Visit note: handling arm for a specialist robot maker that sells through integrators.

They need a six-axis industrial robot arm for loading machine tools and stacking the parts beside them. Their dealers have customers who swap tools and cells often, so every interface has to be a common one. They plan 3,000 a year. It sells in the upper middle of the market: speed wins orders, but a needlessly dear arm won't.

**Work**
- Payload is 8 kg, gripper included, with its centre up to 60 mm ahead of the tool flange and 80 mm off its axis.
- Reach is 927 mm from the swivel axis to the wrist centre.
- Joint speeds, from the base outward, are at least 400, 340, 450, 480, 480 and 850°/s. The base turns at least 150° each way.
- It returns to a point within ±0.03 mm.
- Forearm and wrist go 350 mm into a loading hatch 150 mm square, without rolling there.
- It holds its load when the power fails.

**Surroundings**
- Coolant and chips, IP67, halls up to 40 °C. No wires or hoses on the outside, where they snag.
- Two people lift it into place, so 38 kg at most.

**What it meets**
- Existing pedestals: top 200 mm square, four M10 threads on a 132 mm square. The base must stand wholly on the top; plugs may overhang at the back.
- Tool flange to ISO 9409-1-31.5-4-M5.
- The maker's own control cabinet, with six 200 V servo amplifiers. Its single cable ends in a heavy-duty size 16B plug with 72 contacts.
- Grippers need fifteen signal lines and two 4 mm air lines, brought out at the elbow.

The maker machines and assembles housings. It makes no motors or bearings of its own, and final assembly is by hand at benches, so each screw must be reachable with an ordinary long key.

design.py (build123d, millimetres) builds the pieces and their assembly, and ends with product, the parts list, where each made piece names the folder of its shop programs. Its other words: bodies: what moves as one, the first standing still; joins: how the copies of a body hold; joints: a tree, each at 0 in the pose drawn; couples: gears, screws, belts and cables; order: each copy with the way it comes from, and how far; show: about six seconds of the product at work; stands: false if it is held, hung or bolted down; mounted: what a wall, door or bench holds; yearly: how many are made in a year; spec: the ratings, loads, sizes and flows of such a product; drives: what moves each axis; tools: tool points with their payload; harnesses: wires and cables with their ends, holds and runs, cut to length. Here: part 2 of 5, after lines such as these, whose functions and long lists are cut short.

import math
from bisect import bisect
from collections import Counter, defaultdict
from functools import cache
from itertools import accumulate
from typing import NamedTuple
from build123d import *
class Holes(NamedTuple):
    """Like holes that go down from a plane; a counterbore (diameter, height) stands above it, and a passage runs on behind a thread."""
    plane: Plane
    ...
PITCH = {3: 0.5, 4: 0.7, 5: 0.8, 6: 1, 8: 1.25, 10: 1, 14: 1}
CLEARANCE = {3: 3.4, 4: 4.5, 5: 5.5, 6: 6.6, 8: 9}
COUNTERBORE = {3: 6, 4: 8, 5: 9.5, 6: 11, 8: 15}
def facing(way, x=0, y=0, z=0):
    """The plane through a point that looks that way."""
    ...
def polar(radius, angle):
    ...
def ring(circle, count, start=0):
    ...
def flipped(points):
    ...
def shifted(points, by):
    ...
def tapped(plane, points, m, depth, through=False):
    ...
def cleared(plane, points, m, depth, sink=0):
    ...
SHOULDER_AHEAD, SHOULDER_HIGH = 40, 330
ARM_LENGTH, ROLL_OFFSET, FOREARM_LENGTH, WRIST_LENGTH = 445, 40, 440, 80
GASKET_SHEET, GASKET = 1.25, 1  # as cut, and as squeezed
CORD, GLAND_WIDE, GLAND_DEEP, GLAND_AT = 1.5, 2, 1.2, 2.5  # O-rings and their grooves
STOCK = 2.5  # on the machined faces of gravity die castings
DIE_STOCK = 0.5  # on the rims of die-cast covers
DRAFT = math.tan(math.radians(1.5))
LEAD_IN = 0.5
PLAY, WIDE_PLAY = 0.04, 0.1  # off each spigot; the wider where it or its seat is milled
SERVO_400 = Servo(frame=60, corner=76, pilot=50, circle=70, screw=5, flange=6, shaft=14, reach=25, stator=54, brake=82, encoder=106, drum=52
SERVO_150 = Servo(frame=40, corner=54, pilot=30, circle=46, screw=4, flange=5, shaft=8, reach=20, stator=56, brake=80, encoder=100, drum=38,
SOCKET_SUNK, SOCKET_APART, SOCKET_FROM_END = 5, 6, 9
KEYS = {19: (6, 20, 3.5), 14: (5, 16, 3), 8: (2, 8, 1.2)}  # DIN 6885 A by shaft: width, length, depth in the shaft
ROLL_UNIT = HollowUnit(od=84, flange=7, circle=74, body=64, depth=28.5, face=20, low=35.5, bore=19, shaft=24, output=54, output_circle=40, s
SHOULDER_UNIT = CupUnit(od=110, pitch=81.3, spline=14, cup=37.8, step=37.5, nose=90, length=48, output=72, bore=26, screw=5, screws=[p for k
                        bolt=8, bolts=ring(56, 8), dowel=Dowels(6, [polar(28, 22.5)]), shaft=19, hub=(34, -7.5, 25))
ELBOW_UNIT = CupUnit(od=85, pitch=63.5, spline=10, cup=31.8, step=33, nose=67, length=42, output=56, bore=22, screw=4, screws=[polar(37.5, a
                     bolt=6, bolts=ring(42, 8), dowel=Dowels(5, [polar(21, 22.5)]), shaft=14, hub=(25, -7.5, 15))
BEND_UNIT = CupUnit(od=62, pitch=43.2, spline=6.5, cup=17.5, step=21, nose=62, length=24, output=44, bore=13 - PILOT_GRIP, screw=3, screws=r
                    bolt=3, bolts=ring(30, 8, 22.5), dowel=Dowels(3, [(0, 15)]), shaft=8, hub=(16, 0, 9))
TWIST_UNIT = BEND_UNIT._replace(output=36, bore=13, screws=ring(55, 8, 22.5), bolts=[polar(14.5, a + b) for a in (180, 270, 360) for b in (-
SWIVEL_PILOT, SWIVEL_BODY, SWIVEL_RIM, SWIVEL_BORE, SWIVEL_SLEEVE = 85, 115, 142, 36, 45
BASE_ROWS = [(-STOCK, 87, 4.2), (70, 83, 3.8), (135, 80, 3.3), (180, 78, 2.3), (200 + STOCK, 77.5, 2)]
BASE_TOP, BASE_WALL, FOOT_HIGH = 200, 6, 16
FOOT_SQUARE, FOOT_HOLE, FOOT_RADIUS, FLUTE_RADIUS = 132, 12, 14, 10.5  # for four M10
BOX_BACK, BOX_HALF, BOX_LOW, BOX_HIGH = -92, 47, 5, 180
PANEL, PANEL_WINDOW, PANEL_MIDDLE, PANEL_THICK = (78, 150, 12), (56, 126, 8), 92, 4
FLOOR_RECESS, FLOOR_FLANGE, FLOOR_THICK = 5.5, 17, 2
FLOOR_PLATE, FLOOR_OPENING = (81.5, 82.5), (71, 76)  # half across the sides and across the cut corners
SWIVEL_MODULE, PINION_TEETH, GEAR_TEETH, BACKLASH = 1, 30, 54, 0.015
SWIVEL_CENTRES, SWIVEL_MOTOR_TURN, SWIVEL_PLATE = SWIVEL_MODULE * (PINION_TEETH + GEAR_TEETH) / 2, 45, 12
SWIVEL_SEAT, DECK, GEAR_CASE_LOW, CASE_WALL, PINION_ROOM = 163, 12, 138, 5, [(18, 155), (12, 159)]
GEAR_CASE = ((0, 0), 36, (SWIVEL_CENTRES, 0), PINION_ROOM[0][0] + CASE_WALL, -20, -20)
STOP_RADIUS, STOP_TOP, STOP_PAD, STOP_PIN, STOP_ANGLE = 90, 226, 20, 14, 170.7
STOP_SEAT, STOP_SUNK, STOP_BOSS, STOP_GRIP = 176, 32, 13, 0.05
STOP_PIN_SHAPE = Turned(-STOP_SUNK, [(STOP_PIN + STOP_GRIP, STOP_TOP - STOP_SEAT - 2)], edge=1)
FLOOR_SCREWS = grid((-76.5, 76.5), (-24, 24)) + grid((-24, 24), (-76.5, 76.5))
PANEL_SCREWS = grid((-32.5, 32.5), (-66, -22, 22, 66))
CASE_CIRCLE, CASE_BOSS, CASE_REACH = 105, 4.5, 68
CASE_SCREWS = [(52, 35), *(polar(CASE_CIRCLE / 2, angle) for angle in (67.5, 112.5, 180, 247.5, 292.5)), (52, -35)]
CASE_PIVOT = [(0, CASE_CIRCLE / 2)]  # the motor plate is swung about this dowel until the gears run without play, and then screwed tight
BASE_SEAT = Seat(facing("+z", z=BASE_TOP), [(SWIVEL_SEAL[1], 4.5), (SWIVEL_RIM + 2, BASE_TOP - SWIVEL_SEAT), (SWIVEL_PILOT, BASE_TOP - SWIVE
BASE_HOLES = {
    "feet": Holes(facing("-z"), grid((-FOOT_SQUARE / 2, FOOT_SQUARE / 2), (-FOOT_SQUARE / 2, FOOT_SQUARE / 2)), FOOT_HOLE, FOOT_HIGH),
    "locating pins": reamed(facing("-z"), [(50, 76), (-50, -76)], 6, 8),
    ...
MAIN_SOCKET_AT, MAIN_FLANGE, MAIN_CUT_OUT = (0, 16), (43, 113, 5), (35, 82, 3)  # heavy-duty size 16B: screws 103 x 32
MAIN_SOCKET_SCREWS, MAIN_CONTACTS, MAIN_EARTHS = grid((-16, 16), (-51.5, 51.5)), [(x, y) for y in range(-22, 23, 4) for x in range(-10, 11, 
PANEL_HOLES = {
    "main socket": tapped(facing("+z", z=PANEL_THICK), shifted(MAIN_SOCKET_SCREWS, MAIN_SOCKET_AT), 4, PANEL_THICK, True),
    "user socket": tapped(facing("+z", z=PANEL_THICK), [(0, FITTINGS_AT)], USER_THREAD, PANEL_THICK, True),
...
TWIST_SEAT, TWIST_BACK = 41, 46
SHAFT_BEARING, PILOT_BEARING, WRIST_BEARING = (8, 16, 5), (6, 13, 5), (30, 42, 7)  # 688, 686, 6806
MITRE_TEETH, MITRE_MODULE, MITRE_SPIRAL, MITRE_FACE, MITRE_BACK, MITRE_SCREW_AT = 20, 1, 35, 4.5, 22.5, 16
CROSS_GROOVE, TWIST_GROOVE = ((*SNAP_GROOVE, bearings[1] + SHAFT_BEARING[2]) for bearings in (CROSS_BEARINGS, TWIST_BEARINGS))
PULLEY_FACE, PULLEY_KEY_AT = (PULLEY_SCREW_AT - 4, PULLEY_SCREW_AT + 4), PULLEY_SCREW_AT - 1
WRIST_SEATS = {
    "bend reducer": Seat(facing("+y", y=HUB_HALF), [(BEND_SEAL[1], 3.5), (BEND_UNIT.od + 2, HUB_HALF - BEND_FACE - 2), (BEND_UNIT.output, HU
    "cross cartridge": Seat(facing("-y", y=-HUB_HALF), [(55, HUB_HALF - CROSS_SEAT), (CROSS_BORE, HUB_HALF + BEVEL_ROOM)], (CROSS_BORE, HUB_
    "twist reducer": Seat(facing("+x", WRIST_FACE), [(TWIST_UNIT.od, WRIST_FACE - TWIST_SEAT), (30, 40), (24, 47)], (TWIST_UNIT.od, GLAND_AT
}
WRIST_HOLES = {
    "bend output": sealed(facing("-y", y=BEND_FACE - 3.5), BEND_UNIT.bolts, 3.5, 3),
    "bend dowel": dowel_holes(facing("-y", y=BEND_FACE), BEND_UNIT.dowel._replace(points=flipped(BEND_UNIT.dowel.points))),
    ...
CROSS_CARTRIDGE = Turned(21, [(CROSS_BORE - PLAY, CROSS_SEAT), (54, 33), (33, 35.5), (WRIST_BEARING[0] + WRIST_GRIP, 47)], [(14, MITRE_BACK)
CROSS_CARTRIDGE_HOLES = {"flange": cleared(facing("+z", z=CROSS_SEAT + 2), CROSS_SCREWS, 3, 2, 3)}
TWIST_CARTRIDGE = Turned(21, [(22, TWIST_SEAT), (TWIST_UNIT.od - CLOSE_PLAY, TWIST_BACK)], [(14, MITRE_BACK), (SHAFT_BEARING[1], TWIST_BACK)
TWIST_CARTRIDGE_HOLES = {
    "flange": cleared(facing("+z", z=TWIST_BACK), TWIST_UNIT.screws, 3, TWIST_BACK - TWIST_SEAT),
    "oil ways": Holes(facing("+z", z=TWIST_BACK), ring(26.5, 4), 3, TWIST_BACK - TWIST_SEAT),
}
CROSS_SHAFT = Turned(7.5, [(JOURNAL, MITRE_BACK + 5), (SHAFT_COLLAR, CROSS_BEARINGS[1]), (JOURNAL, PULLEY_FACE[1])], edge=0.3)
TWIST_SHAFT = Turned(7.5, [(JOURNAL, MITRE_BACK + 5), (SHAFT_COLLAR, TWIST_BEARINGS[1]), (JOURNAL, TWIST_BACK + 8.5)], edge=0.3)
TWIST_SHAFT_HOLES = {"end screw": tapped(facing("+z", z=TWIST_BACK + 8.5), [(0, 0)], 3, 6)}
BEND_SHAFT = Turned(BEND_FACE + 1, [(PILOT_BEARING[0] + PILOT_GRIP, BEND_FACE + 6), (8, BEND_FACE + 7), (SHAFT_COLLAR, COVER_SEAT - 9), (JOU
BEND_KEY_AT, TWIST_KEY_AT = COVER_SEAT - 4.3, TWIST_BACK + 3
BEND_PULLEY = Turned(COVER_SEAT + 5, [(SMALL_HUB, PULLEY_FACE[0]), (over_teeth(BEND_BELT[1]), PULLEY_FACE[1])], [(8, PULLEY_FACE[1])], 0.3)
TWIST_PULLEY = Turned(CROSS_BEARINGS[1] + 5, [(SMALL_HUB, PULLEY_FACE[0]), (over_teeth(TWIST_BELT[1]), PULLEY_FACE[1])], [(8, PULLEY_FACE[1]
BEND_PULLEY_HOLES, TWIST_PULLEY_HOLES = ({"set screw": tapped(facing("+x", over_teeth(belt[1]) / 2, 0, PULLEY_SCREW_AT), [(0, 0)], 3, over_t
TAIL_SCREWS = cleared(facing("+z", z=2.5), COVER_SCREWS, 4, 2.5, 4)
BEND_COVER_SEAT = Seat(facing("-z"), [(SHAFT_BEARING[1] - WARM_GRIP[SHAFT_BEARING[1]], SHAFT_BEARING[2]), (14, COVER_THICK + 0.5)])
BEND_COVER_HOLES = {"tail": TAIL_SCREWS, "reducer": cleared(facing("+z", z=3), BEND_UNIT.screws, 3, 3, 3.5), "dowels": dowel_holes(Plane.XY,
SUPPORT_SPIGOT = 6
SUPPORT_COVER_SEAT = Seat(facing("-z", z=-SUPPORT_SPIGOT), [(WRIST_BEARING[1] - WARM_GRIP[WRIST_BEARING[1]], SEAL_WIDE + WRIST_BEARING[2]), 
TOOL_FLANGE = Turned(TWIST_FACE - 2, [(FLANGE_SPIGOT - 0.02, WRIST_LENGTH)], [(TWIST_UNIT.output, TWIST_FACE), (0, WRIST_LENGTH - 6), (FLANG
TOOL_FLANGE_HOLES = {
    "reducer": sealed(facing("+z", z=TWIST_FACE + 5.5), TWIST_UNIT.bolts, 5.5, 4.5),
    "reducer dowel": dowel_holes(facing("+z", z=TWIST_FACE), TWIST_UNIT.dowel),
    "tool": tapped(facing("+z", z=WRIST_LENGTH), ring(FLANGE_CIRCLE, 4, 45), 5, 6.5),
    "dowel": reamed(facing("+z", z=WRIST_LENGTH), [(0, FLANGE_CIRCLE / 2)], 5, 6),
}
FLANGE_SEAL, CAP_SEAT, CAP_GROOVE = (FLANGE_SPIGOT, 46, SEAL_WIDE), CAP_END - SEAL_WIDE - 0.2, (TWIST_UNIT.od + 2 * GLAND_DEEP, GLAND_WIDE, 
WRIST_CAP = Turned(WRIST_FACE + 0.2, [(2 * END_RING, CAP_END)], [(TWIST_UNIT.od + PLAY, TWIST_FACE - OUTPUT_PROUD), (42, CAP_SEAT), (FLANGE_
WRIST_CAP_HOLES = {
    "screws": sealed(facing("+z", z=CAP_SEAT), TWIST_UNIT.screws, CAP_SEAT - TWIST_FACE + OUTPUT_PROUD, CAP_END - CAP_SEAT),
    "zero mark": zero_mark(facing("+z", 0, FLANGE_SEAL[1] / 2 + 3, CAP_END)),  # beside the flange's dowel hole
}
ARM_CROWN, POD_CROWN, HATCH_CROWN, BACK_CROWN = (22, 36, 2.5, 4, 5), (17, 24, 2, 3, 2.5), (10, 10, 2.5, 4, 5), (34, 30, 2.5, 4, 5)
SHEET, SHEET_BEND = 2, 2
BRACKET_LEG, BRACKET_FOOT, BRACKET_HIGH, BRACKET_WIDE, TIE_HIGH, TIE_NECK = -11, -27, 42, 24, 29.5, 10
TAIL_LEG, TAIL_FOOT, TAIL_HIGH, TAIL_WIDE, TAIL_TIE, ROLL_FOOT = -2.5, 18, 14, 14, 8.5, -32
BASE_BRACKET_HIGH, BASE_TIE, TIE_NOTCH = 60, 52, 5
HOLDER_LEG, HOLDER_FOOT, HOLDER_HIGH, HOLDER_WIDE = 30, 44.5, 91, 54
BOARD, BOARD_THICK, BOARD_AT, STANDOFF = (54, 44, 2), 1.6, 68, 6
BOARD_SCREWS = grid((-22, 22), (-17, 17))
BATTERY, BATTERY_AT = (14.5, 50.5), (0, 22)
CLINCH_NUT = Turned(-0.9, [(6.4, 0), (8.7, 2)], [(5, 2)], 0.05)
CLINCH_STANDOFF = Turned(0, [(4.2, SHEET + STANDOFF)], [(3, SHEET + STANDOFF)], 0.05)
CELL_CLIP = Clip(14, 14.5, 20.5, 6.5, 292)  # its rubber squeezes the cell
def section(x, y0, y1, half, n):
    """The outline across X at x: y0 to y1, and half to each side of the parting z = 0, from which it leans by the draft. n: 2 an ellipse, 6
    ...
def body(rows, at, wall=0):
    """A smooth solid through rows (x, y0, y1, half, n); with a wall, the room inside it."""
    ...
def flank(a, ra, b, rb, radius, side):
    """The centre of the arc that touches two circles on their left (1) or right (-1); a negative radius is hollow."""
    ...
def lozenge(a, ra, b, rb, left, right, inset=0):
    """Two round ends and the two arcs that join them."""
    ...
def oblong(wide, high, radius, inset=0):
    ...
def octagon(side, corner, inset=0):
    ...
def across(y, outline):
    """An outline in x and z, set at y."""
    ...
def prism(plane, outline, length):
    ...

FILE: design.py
def spun(points, plane=Plane.XY):
    """A solid of revolution about the plane's normal, from (radius, height)."""
    points = [p for p, q in zip(points, points[1:] + points[:1]) if math.dist(p, q) > 1e-6]
    return plane * Solid.revolve(Face(Wire.make_polygon([(r, 0, z) for r, z in points])), 360, Axis.Z)


def rod(plane, radius, low, high, draft=0):
    return spun([(0, low), (radius, low), (radius - draft * abs(high - low), high), (0, high)], plane)


def barrel(plane, radius, half):
    """A joint's drum, drafted to both sides of the parting."""
    return spun([(0, -half), (radius - DRAFT * half, -half), (radius, 0), (radius - DRAFT * half, half), (0, half)], plane)


def drafted(low, high, half=20):
    """A bar along x whose top and bottom lean by the draft to both sides of the parting y = 0."""
    lean = DRAFT * half
    return prism(facing("+x", -150), Wire.make_polygon([(0, low), (half, low + lean), (half, high - lean), (0, high), (-half, high - lean), (-half, low + lean)]), 300)


def blended(first, second, radius, cut=False):
    """Two bodies joined, or one cut by the other, with a fillet where they meet."""
    whole = first - second if cut else first + second
    return whole.solid().fillet(radius, new_edges(first, second, combined=whole))


def contour(start, steps, edge, way):
    """(radius, z) along a stepped outside (way 1) or inside (-1), with a chamfer on each edge that stands out."""
    points = []
    for k, (d, end) in enumerate(steps):
        r = d / 2
        first, last = (d and (j in (-1, len(steps)) or (steps[j][0] - d) * way < 0) for j in (k - 1, k + 1))
        points += [(r - way * edge, start), (r, start + edge)] if first else [(r, start)]
        points += [(r, end - edge), (r - way * edge, end)] if last else [(r, end)]
        start = end
    return points


def half_section(shape):
    inside = shape.inside or [(0, shape.outside[-1][1])]
    points = contour(shape.start, shape.outside, shape.edge, 1) + contour(shape.start, inside, shape.edge, -1)[::-1]
    return Face(Wire.make_polygon([(r, 0, z) for r, z in points]))


def drill_size(holes):
    """Diameter and full depth of the drilled hole under a thread or a reamed seat."""
    if holes.kind == "tapped":
        return round(holes.d - PITCH[holes.d] + 0.01, 1), holes.passage or holes.depth + 1.75 * PITCH[holes.d]
    return (round(0.97 * holes.d if holes.d < 13 else holes.d - 0.5, 1), holes.depth + 0.6) if holes.kind == "reamed" else (holes.d, holes.depth)


def drill(table):
    """Cuts a table of holes in the part that is being built."""
    bits = []
    for holes in table.values():
        r, (pilot, deep) = holes.d / 2, drill_size(holes)
        top = [(0, holes.sink[1] + 1), (holes.sink[0] / 2, holes.sink[1] + 1), (holes.sink[0] / 2, 0), (r, 0)] if holes.sink else [(0, 0.5), (r, 0.5)]
        tip = [(r, -holes.depth - 0.5), (0, -holes.depth - 0.5)] if holes.through else [(r, -holes.depth), (pilot / 2, -holes.depth), (pilot / 2, -deep), (0, -deep - 0.3 * pilot)]
        bit = spun(top + tip)
        bits += [holes.plane * Pos(x, y) * bit for x, y in holes.points]
    add(bits, mode=Mode.SUBTRACT)


def bore(*seats):
    """Cuts stepped bores, each step with its lead-in, in the part that is being built."""
    for seat in seats:
        wall = [(r, -z) for r, z in contour(0, seat.steps, LEAD_IN, -1)[:-2]]
        d, depth = seat.steps[-1]
        add(spun([(0, 1), (wall[0][0], 1), *wall, (d / 2, -depth), (0, -depth)], seat.plane), mode=Mode.SUBTRACT)
        if seat.groove:
            d, depth = seat.groove
            add(rod(seat.plane, d / 2 + GLAND_DEEP, -depth, -depth - GLAND_WIDE), mode=Mode.SUBTRACT)


def cord_line(bore_size):
    """The middle of a round O-ring's groove in a face."""
    return Wire.make_circle(bore_size / 2 + GLAND_WIDE / 2 - 0.2)


def face_groove(plane, line):
    """Cuts the groove of an O-ring along a line, in a face of the part that is being built."""
    outer, inner = (prism(plane, line.offset_2d(way * GLAND_WIDE / 2), -GLAND_DEEP) for way in (1, -1))
    add(outer - inner, mode=Mode.SUBTRACT)


def face_off(*planes):
    for plane in planes:
        split(bisect_by=plane, keep=Keep.BOTTOM)


def trunnion_cut(plane, d):
    """What is milled away round a trunnion; the plane lies in the middle of the barrel."""
    r, far = d / 2, TRUNNION_END + STOCK + 1
    return spun([(r, BARREL_HALF), (r + 17.5, BARREL_HALF), (r + 17.5, far), (0, far), (0, TRUNNION_END), (r - LEAD_IN, TRUNNION_END), (r, TRUNNION_END - LEAD_IN)], plane)


# ---------------------------------------------------------------- Castings: the outside and the core as cast, then the machining

UPRIGHT = Plane((0, 0, 0), x_dir=(0, 0, 1), z_dir=(0, 1, 0))


def flutes(grown):
    """The four corner flutes of the base, which give room to the floor bolts."""
    corner, far = FOOT_SQUARE / 2 - FLUTE_RADIUS - grown, 120
    with BuildPart() as cut:
        with BuildSketch(Plane.XY.offset(-10)) as notch:
            Polygon((corner, corner), (far, corner - 6), (far, far), (corner - 6, far), align=None)
            fillet(notch.vertices().sort_by_distance((0, 0, 0))[0], FLUTE_RADIUS + grown)
            mirror(about=Plane.YZ)
            mirror(about=Plane.XZ)
        extrude(amount=BASE_TOP + 20)
    return cut.part


@cache
def base_outside():
    with BuildPart() as part:
        add(blended(body([(z, -half, half, half, n) for z, half, n in BASE_ROWS], UPRIGHT), flutes(0), 2.5, cut=True))
        with BuildSketch(Plane.XY.offset(-STOCK)) as feet:
            half = FOOT_SQUARE / 2 + FOOT_RADIUS
            Polygon((half + 3, 0), (half, half), (-half, half), (-half - 3, 0), (-half, -half), (half, -half), align=None)
            fillet([v for v in feet.vertices() if abs(v.Y) > 1], FOOT_RADIUS)
        extrude(amount=STOCK + FOOT_HIGH)
        add(body([(BOX_BACK - STOCK, BOX_LOW, BOX_HIGH, BOX_HALF, 7), (-45, BOX_LOW, BOX_HIGH + 4, BOX_HALF + 2, 7)], Plane.XZ))
        with BuildSketch() as boss:  # carries the stop pin
            with Locations((STOP_RADIUS - 10, 0)):
                SlotCenterToCenter(20, 2 * STOP_BOSS)
        add(extrude(boss.sketch, amount=BASE_TOP, mode=Mode.PRIVATE) & drafted(STOP_SEAT - STOP_SUNK - 8, STOP_SEAT + 1.5))
    return part.part


@cache
def base_core():
    deck, turned_to_motor = SWIVEL_SEAT - DECK, Plane.XY.rotated((0, 0, SWIVEL_MOTOR_TURN))
    case = turned_to_motor.offset(GEAR_CASE_LOW - STOCK)
    with BuildPart() as part:
        add(body([(z, -half, half, half, n) for z, half, n in BASE_ROWS], UPRIGHT, BASE_WALL))
        face_off(facing("-z", z=FLOOR_FLANGE), facing("+z", z=deck))
        add(flutes(5), mode=Mode.SUBTRACT)
        add(prism(facing("+x", BOX_BACK + 13, 0, (FLOOR_FLANGE + deck) / 2 + 2), oblong(2 * BOX_HALF - 16, deck - FLOOR_FLANGE - 4, 20), 25))
        add(prism(case, lozenge(*GEAR_CASE), 30), mode=Mode.SUBTRACT)  # the gear case and the bosses of its floor hang from the deck
        add([rod(Plane(case.location * Pos(x, y)), CASE_BOSS, 0, 30) for x, y in CASE_SCREWS + CASE_PIVOT], mode=Mode.SUBTRACT)
        add([rod(Plane(turned_to_motor.location * Pos(SWIVEL_CENTRES, 0)), radius, GEAR_CASE_LOW - 6, top) for radius, top in PINION_ROOM])
        gear, reducer = GEAR_CASE[1] - CASE_WALL, BASE_SEAT.steps[1][0] / 2 - STOCK
        add(spun([(0, GEAR_CASE_LOW - 6), (gear, GEAR_CASE_LOW - 6), (gear, SWIVEL_SEAT + STOCK), (reducer, SWIVEL_SEAT + STOCK), (reducer, BASE_TOP + 6), (0, BASE_TOP + 6)]))
        add(prism(facing("+z", z=-6), octagon(*FLOOR_OPENING), FLOOR_FLANGE + 8))
        add(prism(facing("+x", BOX_BACK - 6, 0, PANEL_MIDDLE), oblong(*PANEL_WINDOW), 22))
    return part.part


def make_base():
    with BuildPart() as base:
        add(base_outside())
        add(base_core(), mode=Mode.SUBTRACT)
        face_off(facing("-z"), facing("+z", z=BASE_TOP), facing("-x", BOX_BACK))
        add(prism(facing("-z", z=FLOOR_RECESS), octagon(*FLOOR_PLATE, -0.5), 10), mode=Mode.SUBTRACT)
        add(rod(facing("-z", z=GEAR_CASE_LOW), CASE_REACH, 0, STOCK + 1), mode=Mode.SUBTRACT)
        bore(BASE_SEAT)
        drill(BASE_HOLES)
    return base.part


def swivel_plate_outline():
    """A round over the gear case's bosses, drawn out to the motor's outer screws."""
    with BuildSketch() as outline:
        Circle(CASE_CIRCLE / 2 + CASE_BOSS)
        RectangleRounded(SWIVEL_MOTOR_SCREWS[0][0] + 5.5, 80, 18, align=(Align.MIN, Align.CENTER))
        fillet(outline.vertices().filter_by(lambda v: abs(v.Y) > 1).group_by(Axis.X)[0], 12)
    return outline.wire()


def case_cord_line():
    return lozenge(*GEAR_CASE, CASE_WALL / 2)


def cheek_room(half, low):
    """What the cheeks need on both sides of the turret's neck."""
    with BuildPart() as cut:
        with BuildSketch(Plane(Pos(0, 0, low) * Rot(Y=LEDGE_FALL) * Plane.YZ.location)) as side:
            Polygon((half, 0), (half + 40, -14), (half + 40, 200), (half, 200), align=None)
            fillet(side.vertices().sort_by_distance((0, 0, 0))[0], 5)
            mirror(about=Plane.YZ)
        extrude(amount=150, both=True)
    return cut.part


SHOULDER_SIDE = facing("-y", SHOULDER_AHEAD, 0, PIVOT_HIGH)
SLOPE_END = Plane(SLOPE.origin, z_dir=SLOPE.y_dir)


@cache
def turret_outside():
    with BuildPart() as column:
        with BuildSketch(Plane.XZ) as neck:
            Polygon((0, -STOCK), (COLLAR_RADIUS, -STOCK), (COLLAR_RADIUS, COLLAR_HIGH), (NECK_RADIUS, COLLAR_HIGH + 5), (NECK_RADIUS, 200), (0, 200), align=None)
            fillet([v for v in neck.vertices() if 0 < v.Y < 100], 8)
        revolve(axis=Axis.Z)
        face_off(SLOPE_END)
        add(cheek_room(BARREL_HALF - 1, LEDGE_HIGH), mode=Mode.SUBTRACT)
    with BuildPart() as part:
        add(blended(column.part, barrel(SHOULDER_SIDE, SHOULDER_RADIUS, BARREL_HALF + STOCK), 3))
        add(rod(SHOULDER_SIDE, SHOULDER_TRUNNION / 2 + STOCK, BARREL_HALF, TRUNNION_END + STOCK, DRAFT))
        face_off(HATCH_PLANE.offset(STOCK))
        add(prism(Plane.XY, stop_lug(), COLLAR_HIGH) & drafted(0.5, COLLAR_HIGH - 3.5))
    return part.part


def stop_lug():
    """The rib that meets the stop pad; its flanks run round the pad into a broad root."""
    (x, y), radius = polar(STOP_RADIUS, STOP_ANGLE), STOP_PAD / 2 + 0.5
    with BuildSketch() as lug:
        with Locations((-LUG_TIP, 0)):
            Rectangle(LUG_TIP - NECK_RADIUS, 2 * y + 1, align=(Align.MIN, Align.CENTER))
        with Locations((x - 9, y + 0.5), (x - 9, -y - 0.5)):
            SlotCenterToCenter(20, 2 * radius, mode=Mode.SUBTRACT)
        fillet(lug.vertices().group_by(Axis.X)[0], 3.5)
    return lug.wire()


def tail_boss(seat):
    """It stands in from a trunnion's wall."""
    (first, _), (last, _) = TAIL_BRACKET_SCREWS
    return prism(seat.offset(7), Pos((first + last) / 2, 10 - TAIL_BOSS) * oblong(last - first + 2 * TAIL_BOSS, 20, 3), -21)


@cache
def turret_core():
    (inside, top), joint = TURRET_RING, TURRET_JOINT.origin.Z - STOCK
    with BuildPart() as part:
        add(rod(Plane.XY, NECK_RADIUS - TURRET_WALL, top, 200))
        face_off(SLOPE_END)
        add(cheek_room(BARREL_HALF - 1 - TURRET_WALL, LEDGE_HIGH - TURRET_WALL), mode=Mode.SUBTRACT)
        add(rod(SHOULDER_SIDE, SHOULDER_RADIUS - 1 - TURRET_WALL, -SHOULDER_SEAT, BARREL_HALF - 1 - TURRET_WALL))
        add(rod(SHOULDER_SIDE, SHOULDER_RADIUS - 2, -BARREL_HALF, SEAT_RING - SHOULDER_SEAT), mode=Mode.SUBTRACT)
        face_off(HATCH_PLANE.offset(-11))
        add(rod(SHOULDER_SIDE, SHOULDER_UNIT.od / 2 - STOCK, -BARREL_HALF - 6, -SHOULDER_SEAT - STOCK))
        add(prism(facing("+y", SHOULDER_AHEAD, 0, PIVOT_HIGH), Rot(Z=SHOULDER_MOTOR_TURN) * oblong(*MOTOR_WAY), SHOULDER_SEAT + STOCK + 2))
        trunnion = SHOULDER_BEARING[0] / 2 - TRUNNION_WALL  # its mouth is flared for the harness
        add(spun([(0, BARREL_HALF - 8), (trunnion + 6, BARREL_HALF - 8), (trunnion, BARREL_HALF - 2), (trunnion, TRUNNION_END + 6), (0, TRUNNION_END + 6)], SHOULDER_SIDE))
        add(tail_boss(SHOULDER_TAIL_SEAT), mode=Mode.SUBTRACT)
        add(spun([(0, -6), (SWIVEL_RIM / 2 - STOCK, -6), (SWIVEL_RIM / 2 - STOCK, joint), (inside, joint), (inside, top + 1), (0, top + 1)]))
        add(prism(HATCH_PLANE.offset(-12), oblong(*HATCH_WINDOW), 18))
    return part.part


def make_turret():
    with BuildPart() as turret:
        add(turret_outside())
        add(turret_core(), mode=Mode.SUBTRACT)
        face_off(facing("-z"), HATCH_PLANE)
        add([trunnion_cut(SHOULDER_SIDE, SHOULDER_TRUNNION), rod(SHOULDER_SIDE, SHOULDER_RADIUS + 2, -BARREL_HALF - 5, -BARREL_HALF)], mode=Mode.SUBTRACT)
        bore(*TURRET_SEATS.values())
        drill(TURRET_HOLES)
    return turret.part


def cheek(side, rows=CHEEK_ROWS, inset=0):
    """One lens-shaped side of the lower arm; it narrows from the seam toward the arm's middle."""
    return Solid.make_loft([across(side * y, lozenge(*CHEEK[:4], back, front, inset + DRAFT * (CHEEK_SEAM - y))) for y, back, front in rows])


def bridge(rows, wall=0):
    """The rounded body between the cheeks, which follows their bow."""
    def end(z):
        back, front = (c.X - math.sqrt(r * r - (z - c.Y) ** 2) for r, c in ((r, flank(*CHEEK[:4], r, side)) for r, side in zip(CHEEK[4:], (1, -1))))
        return ((back + front) / 2, z), (front - back) / 2
    return Solid.make_loft([across(y, lozenge(*end(low), *end(high), *CHEEK[4:], inset + wall)) for y, low, high, inset in rows])


@cache
def cheek_screws():
    rim = lozenge(*CHEEK, CHEEK_SCREW_INSET)
    return [(round(p.X, 1), round(p.Y, 1)) for p in (rim.position_at((k + 0.1) / CHEEK_SCREWS) for k in range(CHEEK_SCREWS))]


def arm_holes():
    return {**ARM_HOLES, "cover": tapped(facing("+y", y=CHEEK_SEAM), flipped(cheek_screws()), 4, 7.5)}


def cheek_holes():
    return {**CHEEK_HOLES, "cover": tapped(facing("-y", y=-CHEEK_SEAM), cheek_screws(), 4, 7.5)}


@cache
def lower_arm_outside():
    with BuildPart() as part:
        add(blended(cheek(1), bridge(BRIDGE_ROWS), 10))
        add([rod(seat.plane, seat.steps[1][0] / 2 - STOCK, 1, STOCK - seat.steps[1][1], 2 * DRAFT) for seat in ARM_SEATS.values()], mode=Mode.SUBTRACT)
    return part.part


@cache
def lower_arm_core():
    with BuildPart() as part:
        add(bridge(BRIDGE_ROWS, ARM_WALL))
        face_off(facing("-y", y=BRIDGE_JOINT + BRIDGE_END), facing("+y", y=67))
        add(cheek(1, TRAY_ROWS, CHEEK_RIM))
        add([rod(seat.plane, seat.steps[1][0] / 2 + 5, 0, -50) for seat in ARM_SEATS.values()], mode=Mode.SUBTRACT)
    return part.part


def make_lower_arm():
    with BuildPart() as arm:
        add(lower_arm_outside())
        add(lower_arm_core(), mode=Mode.SUBTRACT)
        face_off(facing("+y", y=CHEEK_SEAM), facing("-y", y=BRIDGE_JOINT))
        bore(*ARM_SEATS.values())
        drill(arm_holes())
    return arm.part


@cache
def cable_cheek_outside():
    with BuildPart() as part:
        add(blended(cheek(-1), bridge(STUB_ROWS), 8))
    return part.part


def clip_spots():
    return [Pos(x, z) * oblong(*CLIP_PAD, 5.5) for x, z in CLIP_AT]


@cache
def cable_cheek_core():
    with BuildPart() as part:
        add(bridge(STUB_ROWS, ARM_WALL))
        face_off(facing("+y", y=BRIDGE_JOINT - STUB_FLOOR - 2), facing("-y", y=-67))
        add(cheek(-1, TRAY_ROWS, CHEEK_RIM))
        with BuildSketch(facing("-y", y=CLIP_SEAT - 2)):  # cross ribs, which carry the cable clips
            with Locations(*CLIP_AT):
                Rectangle(100, 11)
        extrude(amount=-40, mode=Mode.SUBTRACT)
        for seat in CHEEK_SEATS.values():
            r = seat.steps[0][0] / 2
            add(spun([(0, 4), (r - STOCK, 4), (r - STOCK, STOCK - seat.steps[0][1]), (0, STOCK - seat.steps[0][1])], seat.plane))
            add(spun([(r - 8, STOCK - seat.steps[0][1]), (r - STOCK, STOCK - seat.steps[0][1]), (r - STOCK, -1), (r + 4, -1), (r + 4, -17), (r - 8, -17)], seat.plane), mode=Mode.SUBTRACT)
    return part.part


def make_cable_cheek():
    with BuildPart() as side:
        add(cable_cheek_outside())
        add(cable_cheek_core(), mode=Mode.SUBTRACT)
        face_off(facing("-y", y=-CHEEK_SEAM), facing("+y", y=BRIDGE_JOINT))
        add([prism(facing("-y", y=CLIP_SEAT), spot, 12) for spot in clip_spots()], mode=Mode.SUBTRACT)
        bore(*CHEEK_SEATS.values())
        drill(cheek_holes())
    return side.part


ELBOW_SIDE = facing("-y")


def back_outline(inset=0):
    """The elbow housing's back, seen from behind."""
    _, low, high, half, n = ELBOW_ROWS[0]
    return facing("-x").to_local_coords(Plane.XZ * section(0, low + inset, high - inset, half - inset, n))


@cache
def elbow_housing_outside():
    with BuildPart() as part:
        add(blended(body(ELBOW_ROWS, Plane.XZ), barrel(ELBOW_SIDE, ELBOW_RADIUS, BARREL_HALF + STOCK), 4))
        add(body(HUMP_ROWS, Plane.XZ))
        add(rod(ELBOW_SIDE, ELBOW_TRUNNION / 2 + STOCK, BARREL_HALF, TRUNNION_END + STOCK, DRAFT))
        for side, first, last in ((-1, USER_AT[0], USER_AT[0]), (1, AIR_AT[1][0], AIR_AT[0][0])):  # pads for the user socket and the air unions
            with BuildSketch(Plane.XY.offset(PAD_HIGH + 3)) as pad:
                Polygon(*[(first - 12, side * 15), (last + 12, side * 15), (last + 10.5, side * 46), (first - 10.5, side * 46)][::side], align=None)
                fillet([v for v in pad.vertices() if abs(v.Y) > 20], 9)
            add(split(extrude(pad.sketch, amount=-52, mode=Mode.PRIVATE), Plane((0, side * 46, PAD_HIGH + 0.7), z_dir=(0, side * DRAFT, 1)), Keep.BOTTOM, mode=Mode.PRIVATE))
    return part.part


@cache
def elbow_housing_core():
    ring_end = ELBOW_RING - ELBOW_SEAT
    with BuildPart() as part:
        add(body([(ELBOW_BACK - 6, *ELBOW_ROWS[0][1:]), *ELBOW_ROWS[1:]], Plane.XZ, ELBOW_WALL))
        add(body(HUMP_ROWS, Plane.XZ, ELBOW_WALL))  # the roll motor rises into the hump as its belt is tightened
        face_off(facing("+x", ROLL_SEAT - NOSE_THICK))
        add(rod(ELBOW_SIDE, ELBOW_RADIUS - 1 - ELBOW_WALL, ring_end - 3, BARREL_HALF - 5))
        add(spun([(0, -BARREL_HALF), (ELBOW_BOSS, -BARREL_HALF), (ELBOW_BOSS, ring_end - 3), (ELBOW_BOSS - 3, ring_end), (0, ring_end)], ELBOW_SIDE), mode=Mode.SUBTRACT)
        with BuildSketch() as bulkhead:  # carries the roll motor and the cable bracket on raised pads; the belt comes out between its halves
            with Locations((0, BULKHEAD_LOW)):
                Rectangle(120, 100, align=(Align.CENTER, Align.MIN))
            Rectangle(BELT_WAY, 300, mode=Mode.SUBTRACT)
        extrude(facing("+x", BULKHEAD + 0.5) * bulkhead.sketch, amount=BULKHEAD_THICK - 0.5, mode=Mode.SUBTRACT)
        with BuildSketch(facing("-x", BULKHEAD + 1)) as pads:
            for middle, size in BULKHEAD_SPOTS:
                add(Pos(*middle) * Face(oblong(*size, 1)))
            add(bulkhead.sketch, mode=Mode.INTERSECT)
        extrude(pads.sketch, amount=2.5, mode=Mode.SUBTRACT)
        with BuildSketch(facing("-x", ELBOW_BACK + 13)) as bosses:  # for the cover's screws
            with Locations(*BACK_SCREWS):
                Circle(5.5)
        extrude(bosses.sketch, amount=25, mode=Mode.SUBTRACT)
        add(prism(facing("+y"), oblong(*ELBOW_MOTOR_WAY), BARREL_HALF))
        add(rod(ELBOW_SIDE, ELBOW_UNIT.od / 2 - 1.5, -BARREL_HALF - 6, -ELBOW_SEAT - STOCK))
        add(rod(ELBOW_SIDE, ELBOW_BEARING[0] / 2 - TRUNNION_WALL, 0, TRUNNION_END + 6))
        add(tail_boss(ELBOW_TAIL_SEAT), mode=Mode.SUBTRACT)
        add(rod(facing("+x", z=ROLL_OFFSET), ROLL_UNIT.body / 2 - STOCK, ROLL_SEAT - NOSE_THICK - 1, ROLL_SEAT + 6))
        for (x, y), r in zip((USER_AT, *AIR_AT), (8.6, 7, 7)):  # a boss for each fitting's thread, and room under it
            add(rod(facing("+z", x, y), r + 2, PAD_HIGH - PAD_THICK, PAD_HIGH + 10), mode=Mode.SUBTRACT)
            add(rod(facing("+z", x, y - math.copysign(1.5, y)), r, 55, PAD_HIGH - PAD_THICK))
    return part.part


def make_elbow_housing():
    with BuildPart() as housing:
        add(elbow_housing_outside())
        add(elbow_housing_core(), mode=Mode.SUBTRACT)
        face_off(facing("-x", ELBOW_BACK), facing("+x", ROLL_SEAT))
        add([trunnion_cut(ELBOW_SIDE, ELBOW_TRUNNION), rod(ELBOW_SIDE, ELBOW_RADIUS + 4, -BARREL_HALF - 5, -BARREL_HALF)], mode=Mode.SUBTRACT)
        add([prism(facing("-x", BULKHEAD), Pos(*middle) * oblong(*size), 4) for middle, size in BULKHEAD_SPOTS], mode=Mode.SUBTRACT)
        bore(*ELBOW_SEATS.values())
        face_groove(ELBOW_SEATS["roll reducer"].plane, cord_line(ROLL_O_RING))
        drill(ELBOW_HOLES)
    return housing.part


def pod(half, inset=0):
    """The forearm's swollen part; top and bottom are crowned between the two seams, most over the motors."""
    a, ra, b, rb, *sides = POD
    rows = [(y, POD_SWELL * (1 - (y / POD_SEAM) ** 2)) for y in (-half, 0, half)]
    return Solid.make_loft([across(y, lozenge(a, ra + swell, b, rb + swell / 3, *sides, inset)) for y, swell in rows])


@cache
def pod_screws():
    centre, radius = flank(*POD[:4], POD[4], 1), POD[4] - POD_SCREW_INSET
    top = [(x, round(centre.Y + math.sqrt(radius ** 2 - (x - centre.X) ** 2), 1)) for x in POD_SCREWS_AT[1:]]
    top.insert(0, (POD_SCREWS_AT[0], round(math.sqrt((POD[1] - POD_SCREW_INSET) ** 2 - (POD_SCREWS_AT[0] - POD[0][0]) ** 2), 1)))
    return [(POD[0][0] - POD[1] + POD_SCREW_INSET, 0), *top, *flipped(top[::-1])]


def forearm_holes():
    return {**FOREARM_HOLES, **{f"{name} cover": tapped(facing(way, y=side * POD_SEAM), pod_screws(), 3, 5.5) for name, way, side in (("left", "+y", 1), ("right", "-y", -1))}}


def bearing_cover_outline(grown=0):
    """A round, and the tail that runs back from it to the screws."""
    with BuildSketch() as outline:
        Circle((BEND_UNIT.od - WIDE_PLAY) / 2 + grown)
        with Locations(((COVER_TAIL[0] - 2) / 2, 0)):
            SlotCenterToCenter(-COVER_TAIL[0] - 2, 2 * (COVER_TAIL[1] + grown))
        fillet([v for v in outline.vertices() if COVER_TAIL[0] + 1 < v.X < 0], 8 - grown)
    return outline.wire()


@cache
def forearm_outside():
    with BuildPart() as part:
        add(blended(pod(POD_SEAM + STOCK), rod(Plane.YZ, TUBE_RADIUS, FOREARM_JOINT - STOCK, POD[0][0] + 20), 6))
        front = FOREARM_JOINT + JOINT_GRIP + 1.5  # of the rim that is screwed to the roll flange
        add(spun([(0, FOREARM_JOINT - STOCK), (JOINT_RIM, FOREARM_JOINT - STOCK), (JOINT_RIM, front - 1), (TUBE_RADIUS + 3, front), (TUBE_RADIUS - 1, front + 4), (0, front + 4)], Plane.YZ))
        for way, side in (("+y", 1), ("-y", -1)):  # the cheeks of the fork are pocketed for the bearing covers
            rows = ((COVER_SEAT + 1.5, -1.5), (POD_SEAM + STOCK + 1, -0.9))
            add(Solid.make_loft([facing(way, FOREARM_LENGTH, side * y) * bearing_cover_outline(grown) for y, grown in rows]), mode=Mode.SUBTRACT)
    return part.part


@cache
def forearm_core():
    wall = FORK_ROOT - FORK_WALL
    with BuildPart() as part:
        add(pod(POD_SEAM - POD_FRAME, FOREARM_WALL))
        add(prism(facing("-y", y=POD_SEAM + 6), lozenge(*POD, POD_FRAME), 2 * POD_SEAM + 12))
        face_off(facing("+x", wall))
        inner = TUBE_RADIUS - FOREARM_WALL
        mouth = JOINT_SPIGOT / 2 - STOCK
        add(spun([(0, FOREARM_JOINT - 6), (mouth, FOREARM_JOINT - 6), (mouth, FOREARM_JOINT + 5), (inner, FOREARM_JOINT + 8.5), (inner, 180), (inner - 3.5, 194), (inner - 3.5, POD[0][0]), (0, POD[0][0])], Plane.YZ))
        for way, side in (("+y", 1), ("-y", -1)):  # ledges for the motor plates and the cable bracket
            (x, _), (long, _, _) = LEDGE_SPOTS[side]
            with BuildSketch(facing(way, y=side * (WRIST_MOTOR_FACE + 1.5))):
                with Locations((x - long / 2, -9)):
                    Rectangle(150, 60, align=(Align.MIN, Align.MAX))
                with Locations((WRIST_MOTOR_AT, 0)):
                    Rectangle(SERVO_150.frame + 7, 200, mode=Mode.SUBTRACT)
            extrude(amount=-LEDGE_THICK - 1.5, mode=Mode.SUBTRACT)
        with BuildSketch():  # the gap of the fork
            with Locations((FORK_ROOT, 0)):
                RectangleRounded(145, 2 * FORK_HALF, FORK_CORNER, align=(Align.MIN, Align.CENTER))
        extrude(amount=65, both=True)
        for way, side in (("+y", 1), ("-y", -1)):  # the bosses, and pads which keep the bearing covers' threads blind
            add(rod(facing(way, FOREARM_LENGTH), FORK_BOSS, FORK_FACE - FORK_STOCK, FORK_HALF + 1), mode=Mode.SUBTRACT)
            add(prism(facing(way, FOREARM_LENGTH + FORK_PAD_AT, side * FORK_PAD_FACE), oblong(*FORK_PAD), 10), mode=Mode.SUBTRACT)
    return part.part


def make_forearm():
    with BuildPart() as forearm:
        add(forearm_outside())
        add(forearm_core(), mode=Mode.SUBTRACT)
        face_off(facing("-x", FOREARM_JOINT))
        add([prism(facing(way, y=side * POD_SEAM), lozenge(*POD, -20), 10) for way, side in (("+y", 1), ("-y", -1))], mode=Mode.SUBTRACT)  # the rim at the joint is wider than the seams
        for way, side in (("+y", 1), ("-y", -1)):
            (x, z), size = LEDGE_SPOTS[side]
            add(prism(facing(way, x, side * WRIST_MOTOR_FACE, side * z), oblong(*size), 15), mode=Mode.SUBTRACT)
            add(prism(facing(way, FOREARM_LENGTH, side * COVER_SEAT), bearing_cover_outline(COVER_ROOM), 10), mode=Mode.SUBTRACT)
        add(rod(facing("+y", FOREARM_LENGTH), FORK_BOSS + 1, -FORK_FACE, FORK_FACE), mode=Mode.SUBTRACT)
        bore(*FOREARM_SEATS.values())
        drill(forearm_holes())
    return forearm.part


@cache
def wrist_body_outside():
    with BuildPart() as nose:
        with BuildSketch(Plane.XY) as neck:
            Polygon((0, 0), (WRIST_FACE + STOCK, 0), (WRIST_FACE + STOCK, END_RING), (FLARE_FROM + 7, END_RING), (FLARE_FROM, NECK), (0, NECK), align=None)
            fillet([v for v in neck.vertices() if 0 < v.X < WRIST_FACE], 6)
        revolve(axis=Axis.X)
    with BuildPart() as part:
        add(blended(barrel(facing("-y"), HUB_RADIUS + 0.5, HUB_HALF + STOCK), nose.part, 2.5))
        add(rod(facing("+y"), BEND_UNIT.od / 2 - 1, HUB_HALF + STOCK + 1, BEND_FACE + 4, 2 * DRAFT), mode=Mode.SUBTRACT)
    return part.part


def wrist_body_core():
    with BuildPart() as part:
        add([rod(Plane.YZ, TWIST_UNIT.od / 2 - STOCK, TWIST_SEAT + STOCK, WRIST_FACE + 6), rod(Plane.YZ, 9.5, 0, WRIST_FACE), rod(facing("-y"), 16.5, HUB_HALF + 6, 1.5 - BEVEL_ROOM)])
    return part.part


def make_wrist_body():
    with BuildPart() as wrist:
        add(wrist_body_outside())
        face_off(facing("+x", WRIST_FACE))
        add([rod(facing(way), HUB_RADIUS + 2, HUB_HALF, HUB_HALF + 5) for way in ("+y", "-y")], mode=Mode.SUBTRACT)
        bore(*WRIST_SEATS.values())
        drill(WRIST_HOLES)
    return wrist.part


# ---------------------------------------------------------------- Die-cast covers and their gaskets; the rim lies on z = 0

class Cover(NamedTuple):
    """outline(inset) gives its rim; land is the width of the face that it closes on."""
    outline: object
    screws: list
    land: float
    high: float
    edge: float
    wall: float
    screw: float
    seat: float
    notched: bool = False  # the screws' wells are open to the side

def covers():
    left = ((0, 0), SHOULDER_RADIUS, (0, -ARM_LENGTH), ELBOW_RADIUS, CHEEK[5], CHEEK[4])
    return {
        "right arm": Cover(lambda inset: lozenge(*CHEEK, inset), cheek_screws(), CHEEK_RIM, *ARM_CROWN),
        "left arm": Cover(lambda inset: lozenge(*left, inset), flipped(cheek_screws()), CHEEK_RIM, *ARM_CROWN),
        "forearm": Cover(lambda inset: lozenge(*POD, inset), pod_screws(), POD_FRAME - 1, *POD_CROWN),
        "turret": Cover(lambda inset: oblong(*HATCH, inset), HATCH_SCREWS, 9, *HATCH_CROWN),
        "elbow": Cover(back_outline, BACK_SCREWS, ELBOW_WALL, *BACK_CROWN, notched=True),
    }


def crown(cover, wall=0):
    rows = [(math.sin(t) * (cover.high - wall + DIE_STOCK), wall + (cover.edge - wall) * (1 - math.cos(t))) for t in map(math.radians, range(0, 86, 17))]
    return Solid.make_loft([Pos(Z=z - DIE_STOCK) * cover.outline(inset + 2 * DRAFT * z) for z, inset in rows])


def post(cover, screw, radius, low, high, draft, to_rim):
    """A round about a screw that widens upward, and may run on out through the rim."""
    if not to_rim:
        return rod(facing("+z", *screw), radius, low, high, -draft)
    out = (cover.outline(0).closest_points(Vector(screw))[0] - Vector(screw)).normalized()
    with BuildPart() as part:
        for z in (low, high):
            with BuildSketch(Plane(Vector(*screw, z) + 6 * out, out, (0, 0, 1))):
                SlotCenterToCenter(12, 2 * (radius + draft * (z - low)))
        loft(ruled=True)
    return part.part


def cover_outside(cover):
    """Its crown, with a well for each screw's head."""
    wells = [post(cover, screw, COUNTERBORE[cover.screw] / 2, cover.seat, cover.high + 1, DRAFT, cover.notched) for screw in cover.screws]
    with BuildPart() as solid:
        add(crown(cover))
        add(wells, mode=Mode.SUBTRACT)
    return solid.part


def cover_room(cover):
    """The hollow of a cover, less a boss under each screw."""
    bosses = [post(cover, screw, COUNTERBORE[cover.screw] / 2 + 1.5, -2, cover.high, 2 * DRAFT, True) for screw in cover.screws]
    with BuildPart() as room:
        add(crown(cover, cover.wall))
        add(bosses, mode=Mode.SUBTRACT)
    return room.solids().sort_by(SortBy.VOLUME)[-1]


def cover_holes(cover):
    return {"screws": cleared(facing("-z"), flipped(cover.screws), cover.screw, cover.seat)}


def cover_shell(name):
    cover = covers()[name]
    with BuildPart() as shell:
        add(cover_outside(cover))
        add(cover_room(cover), mode=Mode.SUBTRACT)
        face_off(facing("-z"))
        drill(cover_holes(cover))
    return shell.part


def gasket(outside, inside, screws, m):
    with BuildPart() as sheet:
        with BuildSketch() as opening:
            add(Face(inside))
            with Locations(*screws):
                Circle(CLEARANCE[m] / 2 + 3.2, mode=Mode.SUBTRACT)
        extrude(Face(outside), amount=GASKET_SHEET, dir=(0, 0, 1))
        extrude(opening.sketch.faces().sort_by(SortBy.AREA)[-1], amount=GASKET_SHEET, dir=(0, 0, 1), mode=Mode.SUBTRACT)
        with Locations(*screws):
            Hole(CLEARANCE[m] / 2)
    return sheet.part


def cover_gasket(name):
    cover = covers()[name]
    return gasket(cover.outline(0), cover.outline(cover.land), cover.screws, cover.screw)


def make_right_arm_cover():
    return cover_shell("right arm")


def make_left_arm_cover():
    return cover_shell("left arm")


def make_forearm_cover():
    return cover_shell("forearm")


def make_turret_cover():
    return cover_shell("turret")


def make_elbow_cover():
    return cover_shell("elbow")


def make_arm_gasket():
    return cover_gasket("right arm")


def make_forearm_gasket():
    return cover_gasket("forearm")


def make_turret_gasket():
    return cover_gasket("turret")


def make_elbow_gasket():
    return cover_gasket("elbow")


def make_bottom_gasket():
    return gasket(octagon(*FLOOR_PLATE, -0.3), octagon(*FLOOR_OPENING), FLOOR_SCREWS, 4)


def make_connector_gasket():
    return gasket(oblong(*PANEL), oblong(*PANEL_WINDOW), PANEL_SCREWS, 4)


def make_socket_gasket():
    return gasket(oblong(*MAIN_FLANGE), oblong(*MAIN_CUT_OUT), MAIN_SOCKET_SCREWS, 4)


# ---------------------------------------------------------------- Turned, milled and moulded pieces

def turned(shape, holes=None, groove=None):
    """A groove in its bore is (diameter, width, from z)."""
    with BuildPart() as piece:
        revolve(half_section(shape), axis=Axis.Z)
        if groove:
            d, wide, z = groove
            add(rod(Plane.XY, d / 2, z, z + wide), mode=Mode.SUBTRACT)
        if holes:
            drill(holes)
    return piece.part


def key_shape(shaft, at, high):
    """A round-ended key along z, or its seat in a shaft; it points toward +x."""
    wide, long, deep = KEYS[shaft]
    with BuildSketch() as outline:
        SlotOverall(long, wide, rotation=90)
    return prism(facing("+x", shaft / 2 - deep, 0, at), outline.wire(), high)


def keyway_reach(shaft):
    wide, _, deep = KEYS[shaft]
    return round(shaft / 2 - deep + wide + 0.25, 2)


def keyway(shaft):
    """Cuts a hub's keyway in the part that is being built."""
    Box(keyway_reach(shaft), KEYS[shaft][0], 140, align=(Align.MIN, Align.CENTER, Align.CENTER), mode=Mode.SUBTRACT)


def keyseats(*middles):
    """Cuts them in the wrist shaft that is being built."""
    add([key_shape(SHAFT_BEARING[0], z, 3) for z in middles], mode=Mode.SUBTRACT)


def involute(module, teeth, backlash):
    """(radius, half the tooth's angle) from root to tip, at 20 degrees."""
    pitch, pressure = module * teeth / 2, math.radians(20)
    base, unwound = pitch * math.cos(pressure), lambda a: math.tan(a) - a
    half = (math.pi * module / 2 - backlash) / (2 * pitch) + unwound(pressure)
    return [(r, math.degrees(half - unwound(math.acos(min(base / r, 1))))) for r in (pitch + module * h for h in (-1.25, -0.7, -0.15, 0.4, 1))]


def tooth_gaps(module, teeth, low, high):
    """Cuts spur teeth in the blank that is being built."""
    side = involute(module, teeth, BACKLASH)
    near, far = [polar(r, a) for r, a in side], [polar(r, 360 / teeth - a) for r, a in side]
    with BuildLine(Plane.XY.offset(low)) as gap:
        Spline(*near)
        Spline(*far)
        Line(near[0], far[0])
        Polyline(near[-1], polar(side[-1][0] + module, 180 / teeth), far[-1])
    cutter = Solid.extrude(Face(gap.wire()), (0, 0, high - low))
    add([Rot(Z=360 * k / teeth) * cutter for k in range(teeth)], mode=Mode.SUBTRACT)


def grooves(teeth, low, high):
    """Cuts HTD 3M grooves in the pulley that is being built; a tooth stands on +x."""
    with BuildSketch(Plane.XY.offset(low)) as cuts:
        with PolarLocations(over_teeth(teeth) / 2 - GROOVE_DEEP + 1.5, teeth, 180 / teeth):
            SlotOverall(3, GROOVE_WIDE)
    extrude(cuts.sketch, amount=high - low, mode=Mode.SUBTRACT)


def make_swivel_pinion():
    with BuildPart() as pinion:
        revolve(half_section(PINION), axis=Axis.Z)
        keyway(SERVO_400.shaft)
        tooth_gaps(SWIVEL_MODULE, PINION_TEETH, PINION.outside[0][1], PINION.outside[1][1])
    return pinion.part


def make_swivel_gear():
    with BuildPart() as gear:
        revolve(half_section(SWIVEL_GEAR), axis=Axis.Z)
        drill(SWIVEL_GEAR_HOLES)
        tooth_gaps(SWIVEL_MODULE, GEAR_TEETH, SWIVEL_GEAR.start, 0)
    return gear.part


def make_swivel_motor_plate():
    with BuildPart() as plate:
        extrude(Face(swivel_plate_outline()), amount=SWIVEL_PLATE, dir=(0, 0, 1))
        bore(*SWIVEL_PLATE_SEATS.values())
        face_groove(facing("+z", z=SWIVEL_PLATE), case_cord_line())
        drill(SWIVEL_PLATE_HOLES)
    return plate.part


def make_stop_pin():
    return turned(STOP_PIN_SHAPE)


def make_shoulder_sleeve():
    return turned(SHOULDER_SLEEVE)


def make_elbow_sleeve():
    return turned(ELBOW_SLEEVE)


def tube_outside(tube):
    with BuildPart() as solid:
        add(spun([(0, tube.outside[0][1]), *tube.outside, (0, tube.outside[-1][1])]))
        for x, y in tube.screws:
            add(rod(facing("+z", x, y), CLEARANCE[4] / 2, 0, TUBE_COLLAR), mode=Mode.SUBTRACT)
    return solid.part


def tube_bore(tube):
    return spun([(0, tube.inside[0][1]), *tube.inside, (0, tube.inside[-1][1])])


def cable_tube(tube):
    with BuildPart() as sleeve:
        add(tube_outside(tube))
        add(tube_bore(tube), mode=Mode.SUBTRACT)
    return sleeve.part


def make_swivel_tube():
    return cable_tube(SWIVEL_TUBE)


def make_shoulder_motor_plate():
    return turned(SHOULDER_PLATE, SHOULDER_PLATE_HOLES)


def make_elbow_motor_plate():
    return turned(ELBOW_PLATE, ELBOW_PLATE_HOLES)


def make_roll_tube():
    return cable_tube(ROLL_TUBE)


def make_roll_flange():
    return turned(ROLL_FLANGE, ROLL_FLANGE_HOLES)


def make_roll_pulley():
    with BuildPart() as pulley:
        revolve(half_section(ROLL_PULLEY), axis=Axis.Z)
        drill(ROLL_PULLEY_HOLES)
        grooves(ROLL_BELT[1], ROLL_PULLEY.start, ROLL_PULLEY.outside[0][1])
    return pulley.part


def wrist_pulley(shape, holes, belt):
    with BuildPart() as pulley:
        revolve(half_section(shape), axis=Axis.Z)
        grooves(belt[1], *PULLEY_FACE)
        keyway(SHAFT_BEARING[0])
        drill(holes)
    return pulley.part


def make_bend_pulley():
    return wrist_pulley(BEND_PULLEY, BEND_PULLEY_HOLES, BEND_BELT)


def make_twist_pulley():
    return wrist_pulley(TWIST_PULLEY, TWIST_PULLEY_HOLES, TWIST_BELT)


def make_cross_cartridge():
    return turned(CROSS_CARTRIDGE, CROSS_CARTRIDGE_HOLES, CROSS_GROOVE)


def make_twist_cartridge():
    return turned(TWIST_CARTRIDGE, TWIST_CARTRIDGE_HOLES, TWIST_GROOVE)


def make_cross_shaft():
    with BuildPart() as shaft:
        revolve(half_section(CROSS_SHAFT), axis=Axis.Z)
        keyseats(MITRE_SCREW_AT, PULLEY_KEY_AT)
    return shaft.part


def make_twist_shaft():
    with BuildPart() as shaft:
        revolve(half_section(TWIST_SHAFT), axis=Axis.Z)
        drill(TWIST_SHAFT_HOLES)
        keyseats(MITRE_SCREW_AT, TWIST_KEY_AT)
    return shaft.part


def make_bend_shaft():
    with BuildPart() as shaft:
        revolve(half_section(BEND_SHAFT), axis=Axis.Z)
        keyseats(BEND_KEY_AT, PULLEY_KEY_AT)
    return shaft.part


def make_bend_cover():
    with BuildPart() as cover:
        extrude(Face(bearing_cover_outline()), amount=COVER_THICK, dir=(0, 0, 1))
        bore(BEND_COVER_SEAT)
        drill(BEND_COVER_HOLES)
    return cover.part


def make_support_cover():
    with BuildPart() as cover:
        extrude(Face(bearing_cover_outline()), amount=COVER_THICK, dir=(0, 0, 1))
        Cylinder((BEND_UNIT.od - WIDE_PLAY) / 2, SUPPORT_SPIGOT, align=(Align.CENTER, Align.CENTER, Align.MAX))
        chamfer(cover.edges().group_by(Axis.Z)[0], LEAD_IN)
        bore(SUPPORT_COVER_SEAT)
        drill({"tail": TAIL_SCREWS})
    return cover.part


def make_tool_flange():
    return turned(TOOL_FLANGE, TOOL_FLANGE_HOLES)


def make_wrist_cap():
    return turned(WRIST_CAP, WRIST_CAP_HOLES, CAP_GROOVE)


# ---------------------------------------------------------------- Sheet pieces and the board

MOTOR_PLATE_HOLES = {"motor": tapped(facing("+z", z=SLOTTED_PLATE), ring(SERVO_150.circle, 2, 45), 4, SLOTTED_PLATE, True)}
HOLDER_FACE = facing("+x", HOLDER_LEG + SHEET)
HOLDER_HOLES = {
    "standoffs": Holes(HOLDER_FACE, shifted(BOARD_SCREWS, (0, BOARD_AT)), CLINCH_STANDOFF.outside[0][0], SHEET),
    "battery clip": Holes(HOLDER_FACE, shifted([BATTERY_AT], (0, CELL_CLIP.screw)), CLINCH_NUT.outside[0][0], SHEET),
}


def bottom_plate_blank():
    with BuildSketch() as blank:
        add(Face(octagon(*FLOOR_PLATE)))
        with Locations(*FLOOR_SCREWS):
            Circle(CLEARANCE[4] / 2, mode=Mode.SUBTRACT)
    return blank.face()


def connector_plate_blank():
    with BuildSketch() as blank:
        RectangleRounded(*PANEL)
        with Locations(MAIN_SOCKET_AT):
            RectangleRounded(*MAIN_CUT_OUT, mode=Mode.SUBTRACT)
        with Locations(*PANEL_SCREWS):
            Circle(CLEARANCE[4] / 2, mode=Mode.SUBTRACT)
    return blank.face()


def roll_motor_plate_blank():
    """Its slots let the motor rise to tighten the belt."""
    ear, drop = ROLL_PLATE_SCREWS[1][0], ROLL_PLATE_SCREWS[1][1] - ROLL_OFFSET - round(centres(ROLL_BELT), 1)
    with BuildSketch() as blank:
        RectangleRounded(SERVO_150.frame + 1, SERVO_150.frame, 3)
        with Locations((0, drop)):
            RectangleRounded(2 * ear + 15, 18, 6)
        Circle(SERVO_150.pilot / 2 + 0.1, mode=Mode.SUBTRACT)
        with Locations((-ear, drop), (ear, drop)):
            SlotCenterToCenter(SLOT_TRAVEL, CLEARANCE[4], rotation=90, mode=Mode.SUBTRACT)
    return blank.face()


def wrist_motor_plate_blank():
    """Its slots let the motor slide back to tighten the belt."""
    with BuildSketch() as blank:
        RectangleRounded(SERVO_150.frame + 1, SERVO_150.frame, 3)
        RectangleRounded(73, 22, 5)
        Circle(SERVO_150.pilot / 2 + 0.1, mode=Mode.SUBTRACT)
        with Locations(*WRIST_PLATE_SCREWS):
            SlotCenterToCenter(SLOT_TRAVEL, CLEARANCE[4], mode=Mode.SUBTRACT)
    return blank.face()


def clamp_ring_blank(unit):
    """It spreads the force of the output bolts' heads over the casting."""
    middle, half = math.hypot(*unit.bolts[0]), CLEARANCE[unit.bolt] / 2 + CLAMP_RING + 0.5
    with BuildSketch() as blank:
        Circle(middle + half)
        Circle(middle - half, mode=Mode.SUBTRACT)
        with Locations(*unit.bolts):
            Circle(CLEARANCE[unit.bolt] / 2, mode=Mode.SUBTRACT)
    return blank.face()


def plate(blank, thick, holes=None):
    with BuildPart() as sheet:
        extrude(blank, amount=thick, dir=(0, 0, 1))
        if holes:
            drill(holes)
    return sheet.part


def make_bottom_plate():
    return plate(bottom_plate_blank(), FLOOR_THICK)


def make_connector_plate():
    return plate(connector_plate_blank(), PANEL_THICK, PANEL_HOLES)


def make_shoulder_clamp_ring():
    return plate(clamp_ring_blank(SHOULDER_UNIT), CLAMP_RING)


def make_elbow_clamp_ring():
    return plate(clamp_ring_blank(ELBOW_UNIT), CLAMP_RING)


def make_roll_motor_plate():
    return plate(roll_motor_plate_blank(), SLOTTED_PLATE, MOTOR_PLATE_HOLES)


def make_wrist_motor_plate():
    return plate(wrist_motor_plate_blank(), SLOTTED_PLATE, MOTOR_PLATE_HOLES)


def angle(leg, foot, high, wide, screws, m, tie=None, holes=None):
    """A bent bracket: its foot lies on z = 0 and ends at x = foot, the outside of its leg stands at x = leg. A cable tie goes round the neck or an ear."""
    way = math.copysign(1, foot - leg)
    with BuildPart() as bracket:
        with BuildSketch(Plane.XZ) as side:
            Polygon(*[(leg, 0), (foot, 0), (foot, SHEET), (leg + way * SHEET, SHEET), (leg + way * SHEET, high), (leg, high)][::int(way)], align=None)
            fillet(side.vertices().sort_by_distance((leg + way * SHEET, SHEET, 0))[0], SHEET_BEND)
            fillet(side.vertices().sort_by_distance((leg, 0, 0))[0], SHEET_BEND + SHEET)
        extrude(amount=wide / 2, both=True)
        with Locations((0, 0, SHEET)), Locations(*screws):
            Hole(CLEARANCE[m] / 2, SHEET)
        if tie:
            with BuildSketch(Plane.YZ.offset(leg)):
                with Locations((-(wide + TIE_NECK) / 2, tie), ((wide + TIE_NECK) / 2, tie)):
                    RectangleRounded(wide, TIE_NOTCH, 1)
            extrude(amount=SHEET, both=True, mode=Mode.SUBTRACT)
        if holes:
            drill(holes)
    return bracket.part


CABLE_BRACKET = (BRACKET_LEG, BRACKET_FOOT, BRACKET_HIGH, BRACKET_WIDE, BRACKET_SCREWS, 4, TIE_HIGH)
BASE_BRACKET = (BRACKET_LEG, BRACKET_FOOT, BASE_BRACKET_HIGH, BRACKET_WIDE, BRACKET_SCREWS, 4, BASE_TIE)
TAIL_BRACKET = (TAIL_LEG, TAIL_FOOT, TAIL_HIGH, TAIL_WIDE, TAIL_BRACKET_SCREWS, 3, TAIL_TIE)
ROLL_BRACKET = (BRACKET_LEG, ROLL_FOOT, BRACKET_HIGH, BRACKET_WIDE, ROLL_BRACKET_SCREWS, 4, TIE_HIGH)
BOARD_HOLDER = (HOLDER_LEG, HOLDER_FOOT, HOLDER_HIGH, HOLDER_WIDE, BOARD_BRACKET_SCREWS, 4, None, HOLDER_HOLES)


def make_cable_bracket():
    return angle(*CABLE_BRACKET)


def make_base_bracket():
    return angle(*BASE_BRACKET)


def make_roll_bracket():
    return angle(*ROLL_BRACKET)


def make_tail_bracket():
    return angle(*TAIL_BRACKET)


def make_board_holder():
    return angle(*BOARD_HOLDER)


def make_encoder_board():
    with BuildPart() as board:
        with BuildSketch():
            RectangleRounded(*BOARD)
            with Locations(*BOARD_SCREWS):
                Circle(1.6, mode=Mode.SUBTRACT)
        extrude(amount=BOARD_THICK)
    return board.part


# ---------------------------------------------------------------- Bought: servo motors; the face lies on z = 0 and the shaft points up

def rotor_holes(servo):
    return {"end screw": tapped(facing("+z", z=servo.reach), [(0, 0)], 4, 10)}


def key_at(servo):
    half = KEYS[servo.shaft][1] / 2
    return PULLEY_FROM_MOTOR + half if servo is SERVO_150 else servo.reach - 2 - half


def socket_at(servo, side):
    """The mouth of the power (1) or encoder (-1) socket."""
    return servo.cap / 2 - SOCKET_SUNK, side * SOCKET_APART, SOCKET_FROM_END - servo.encoder
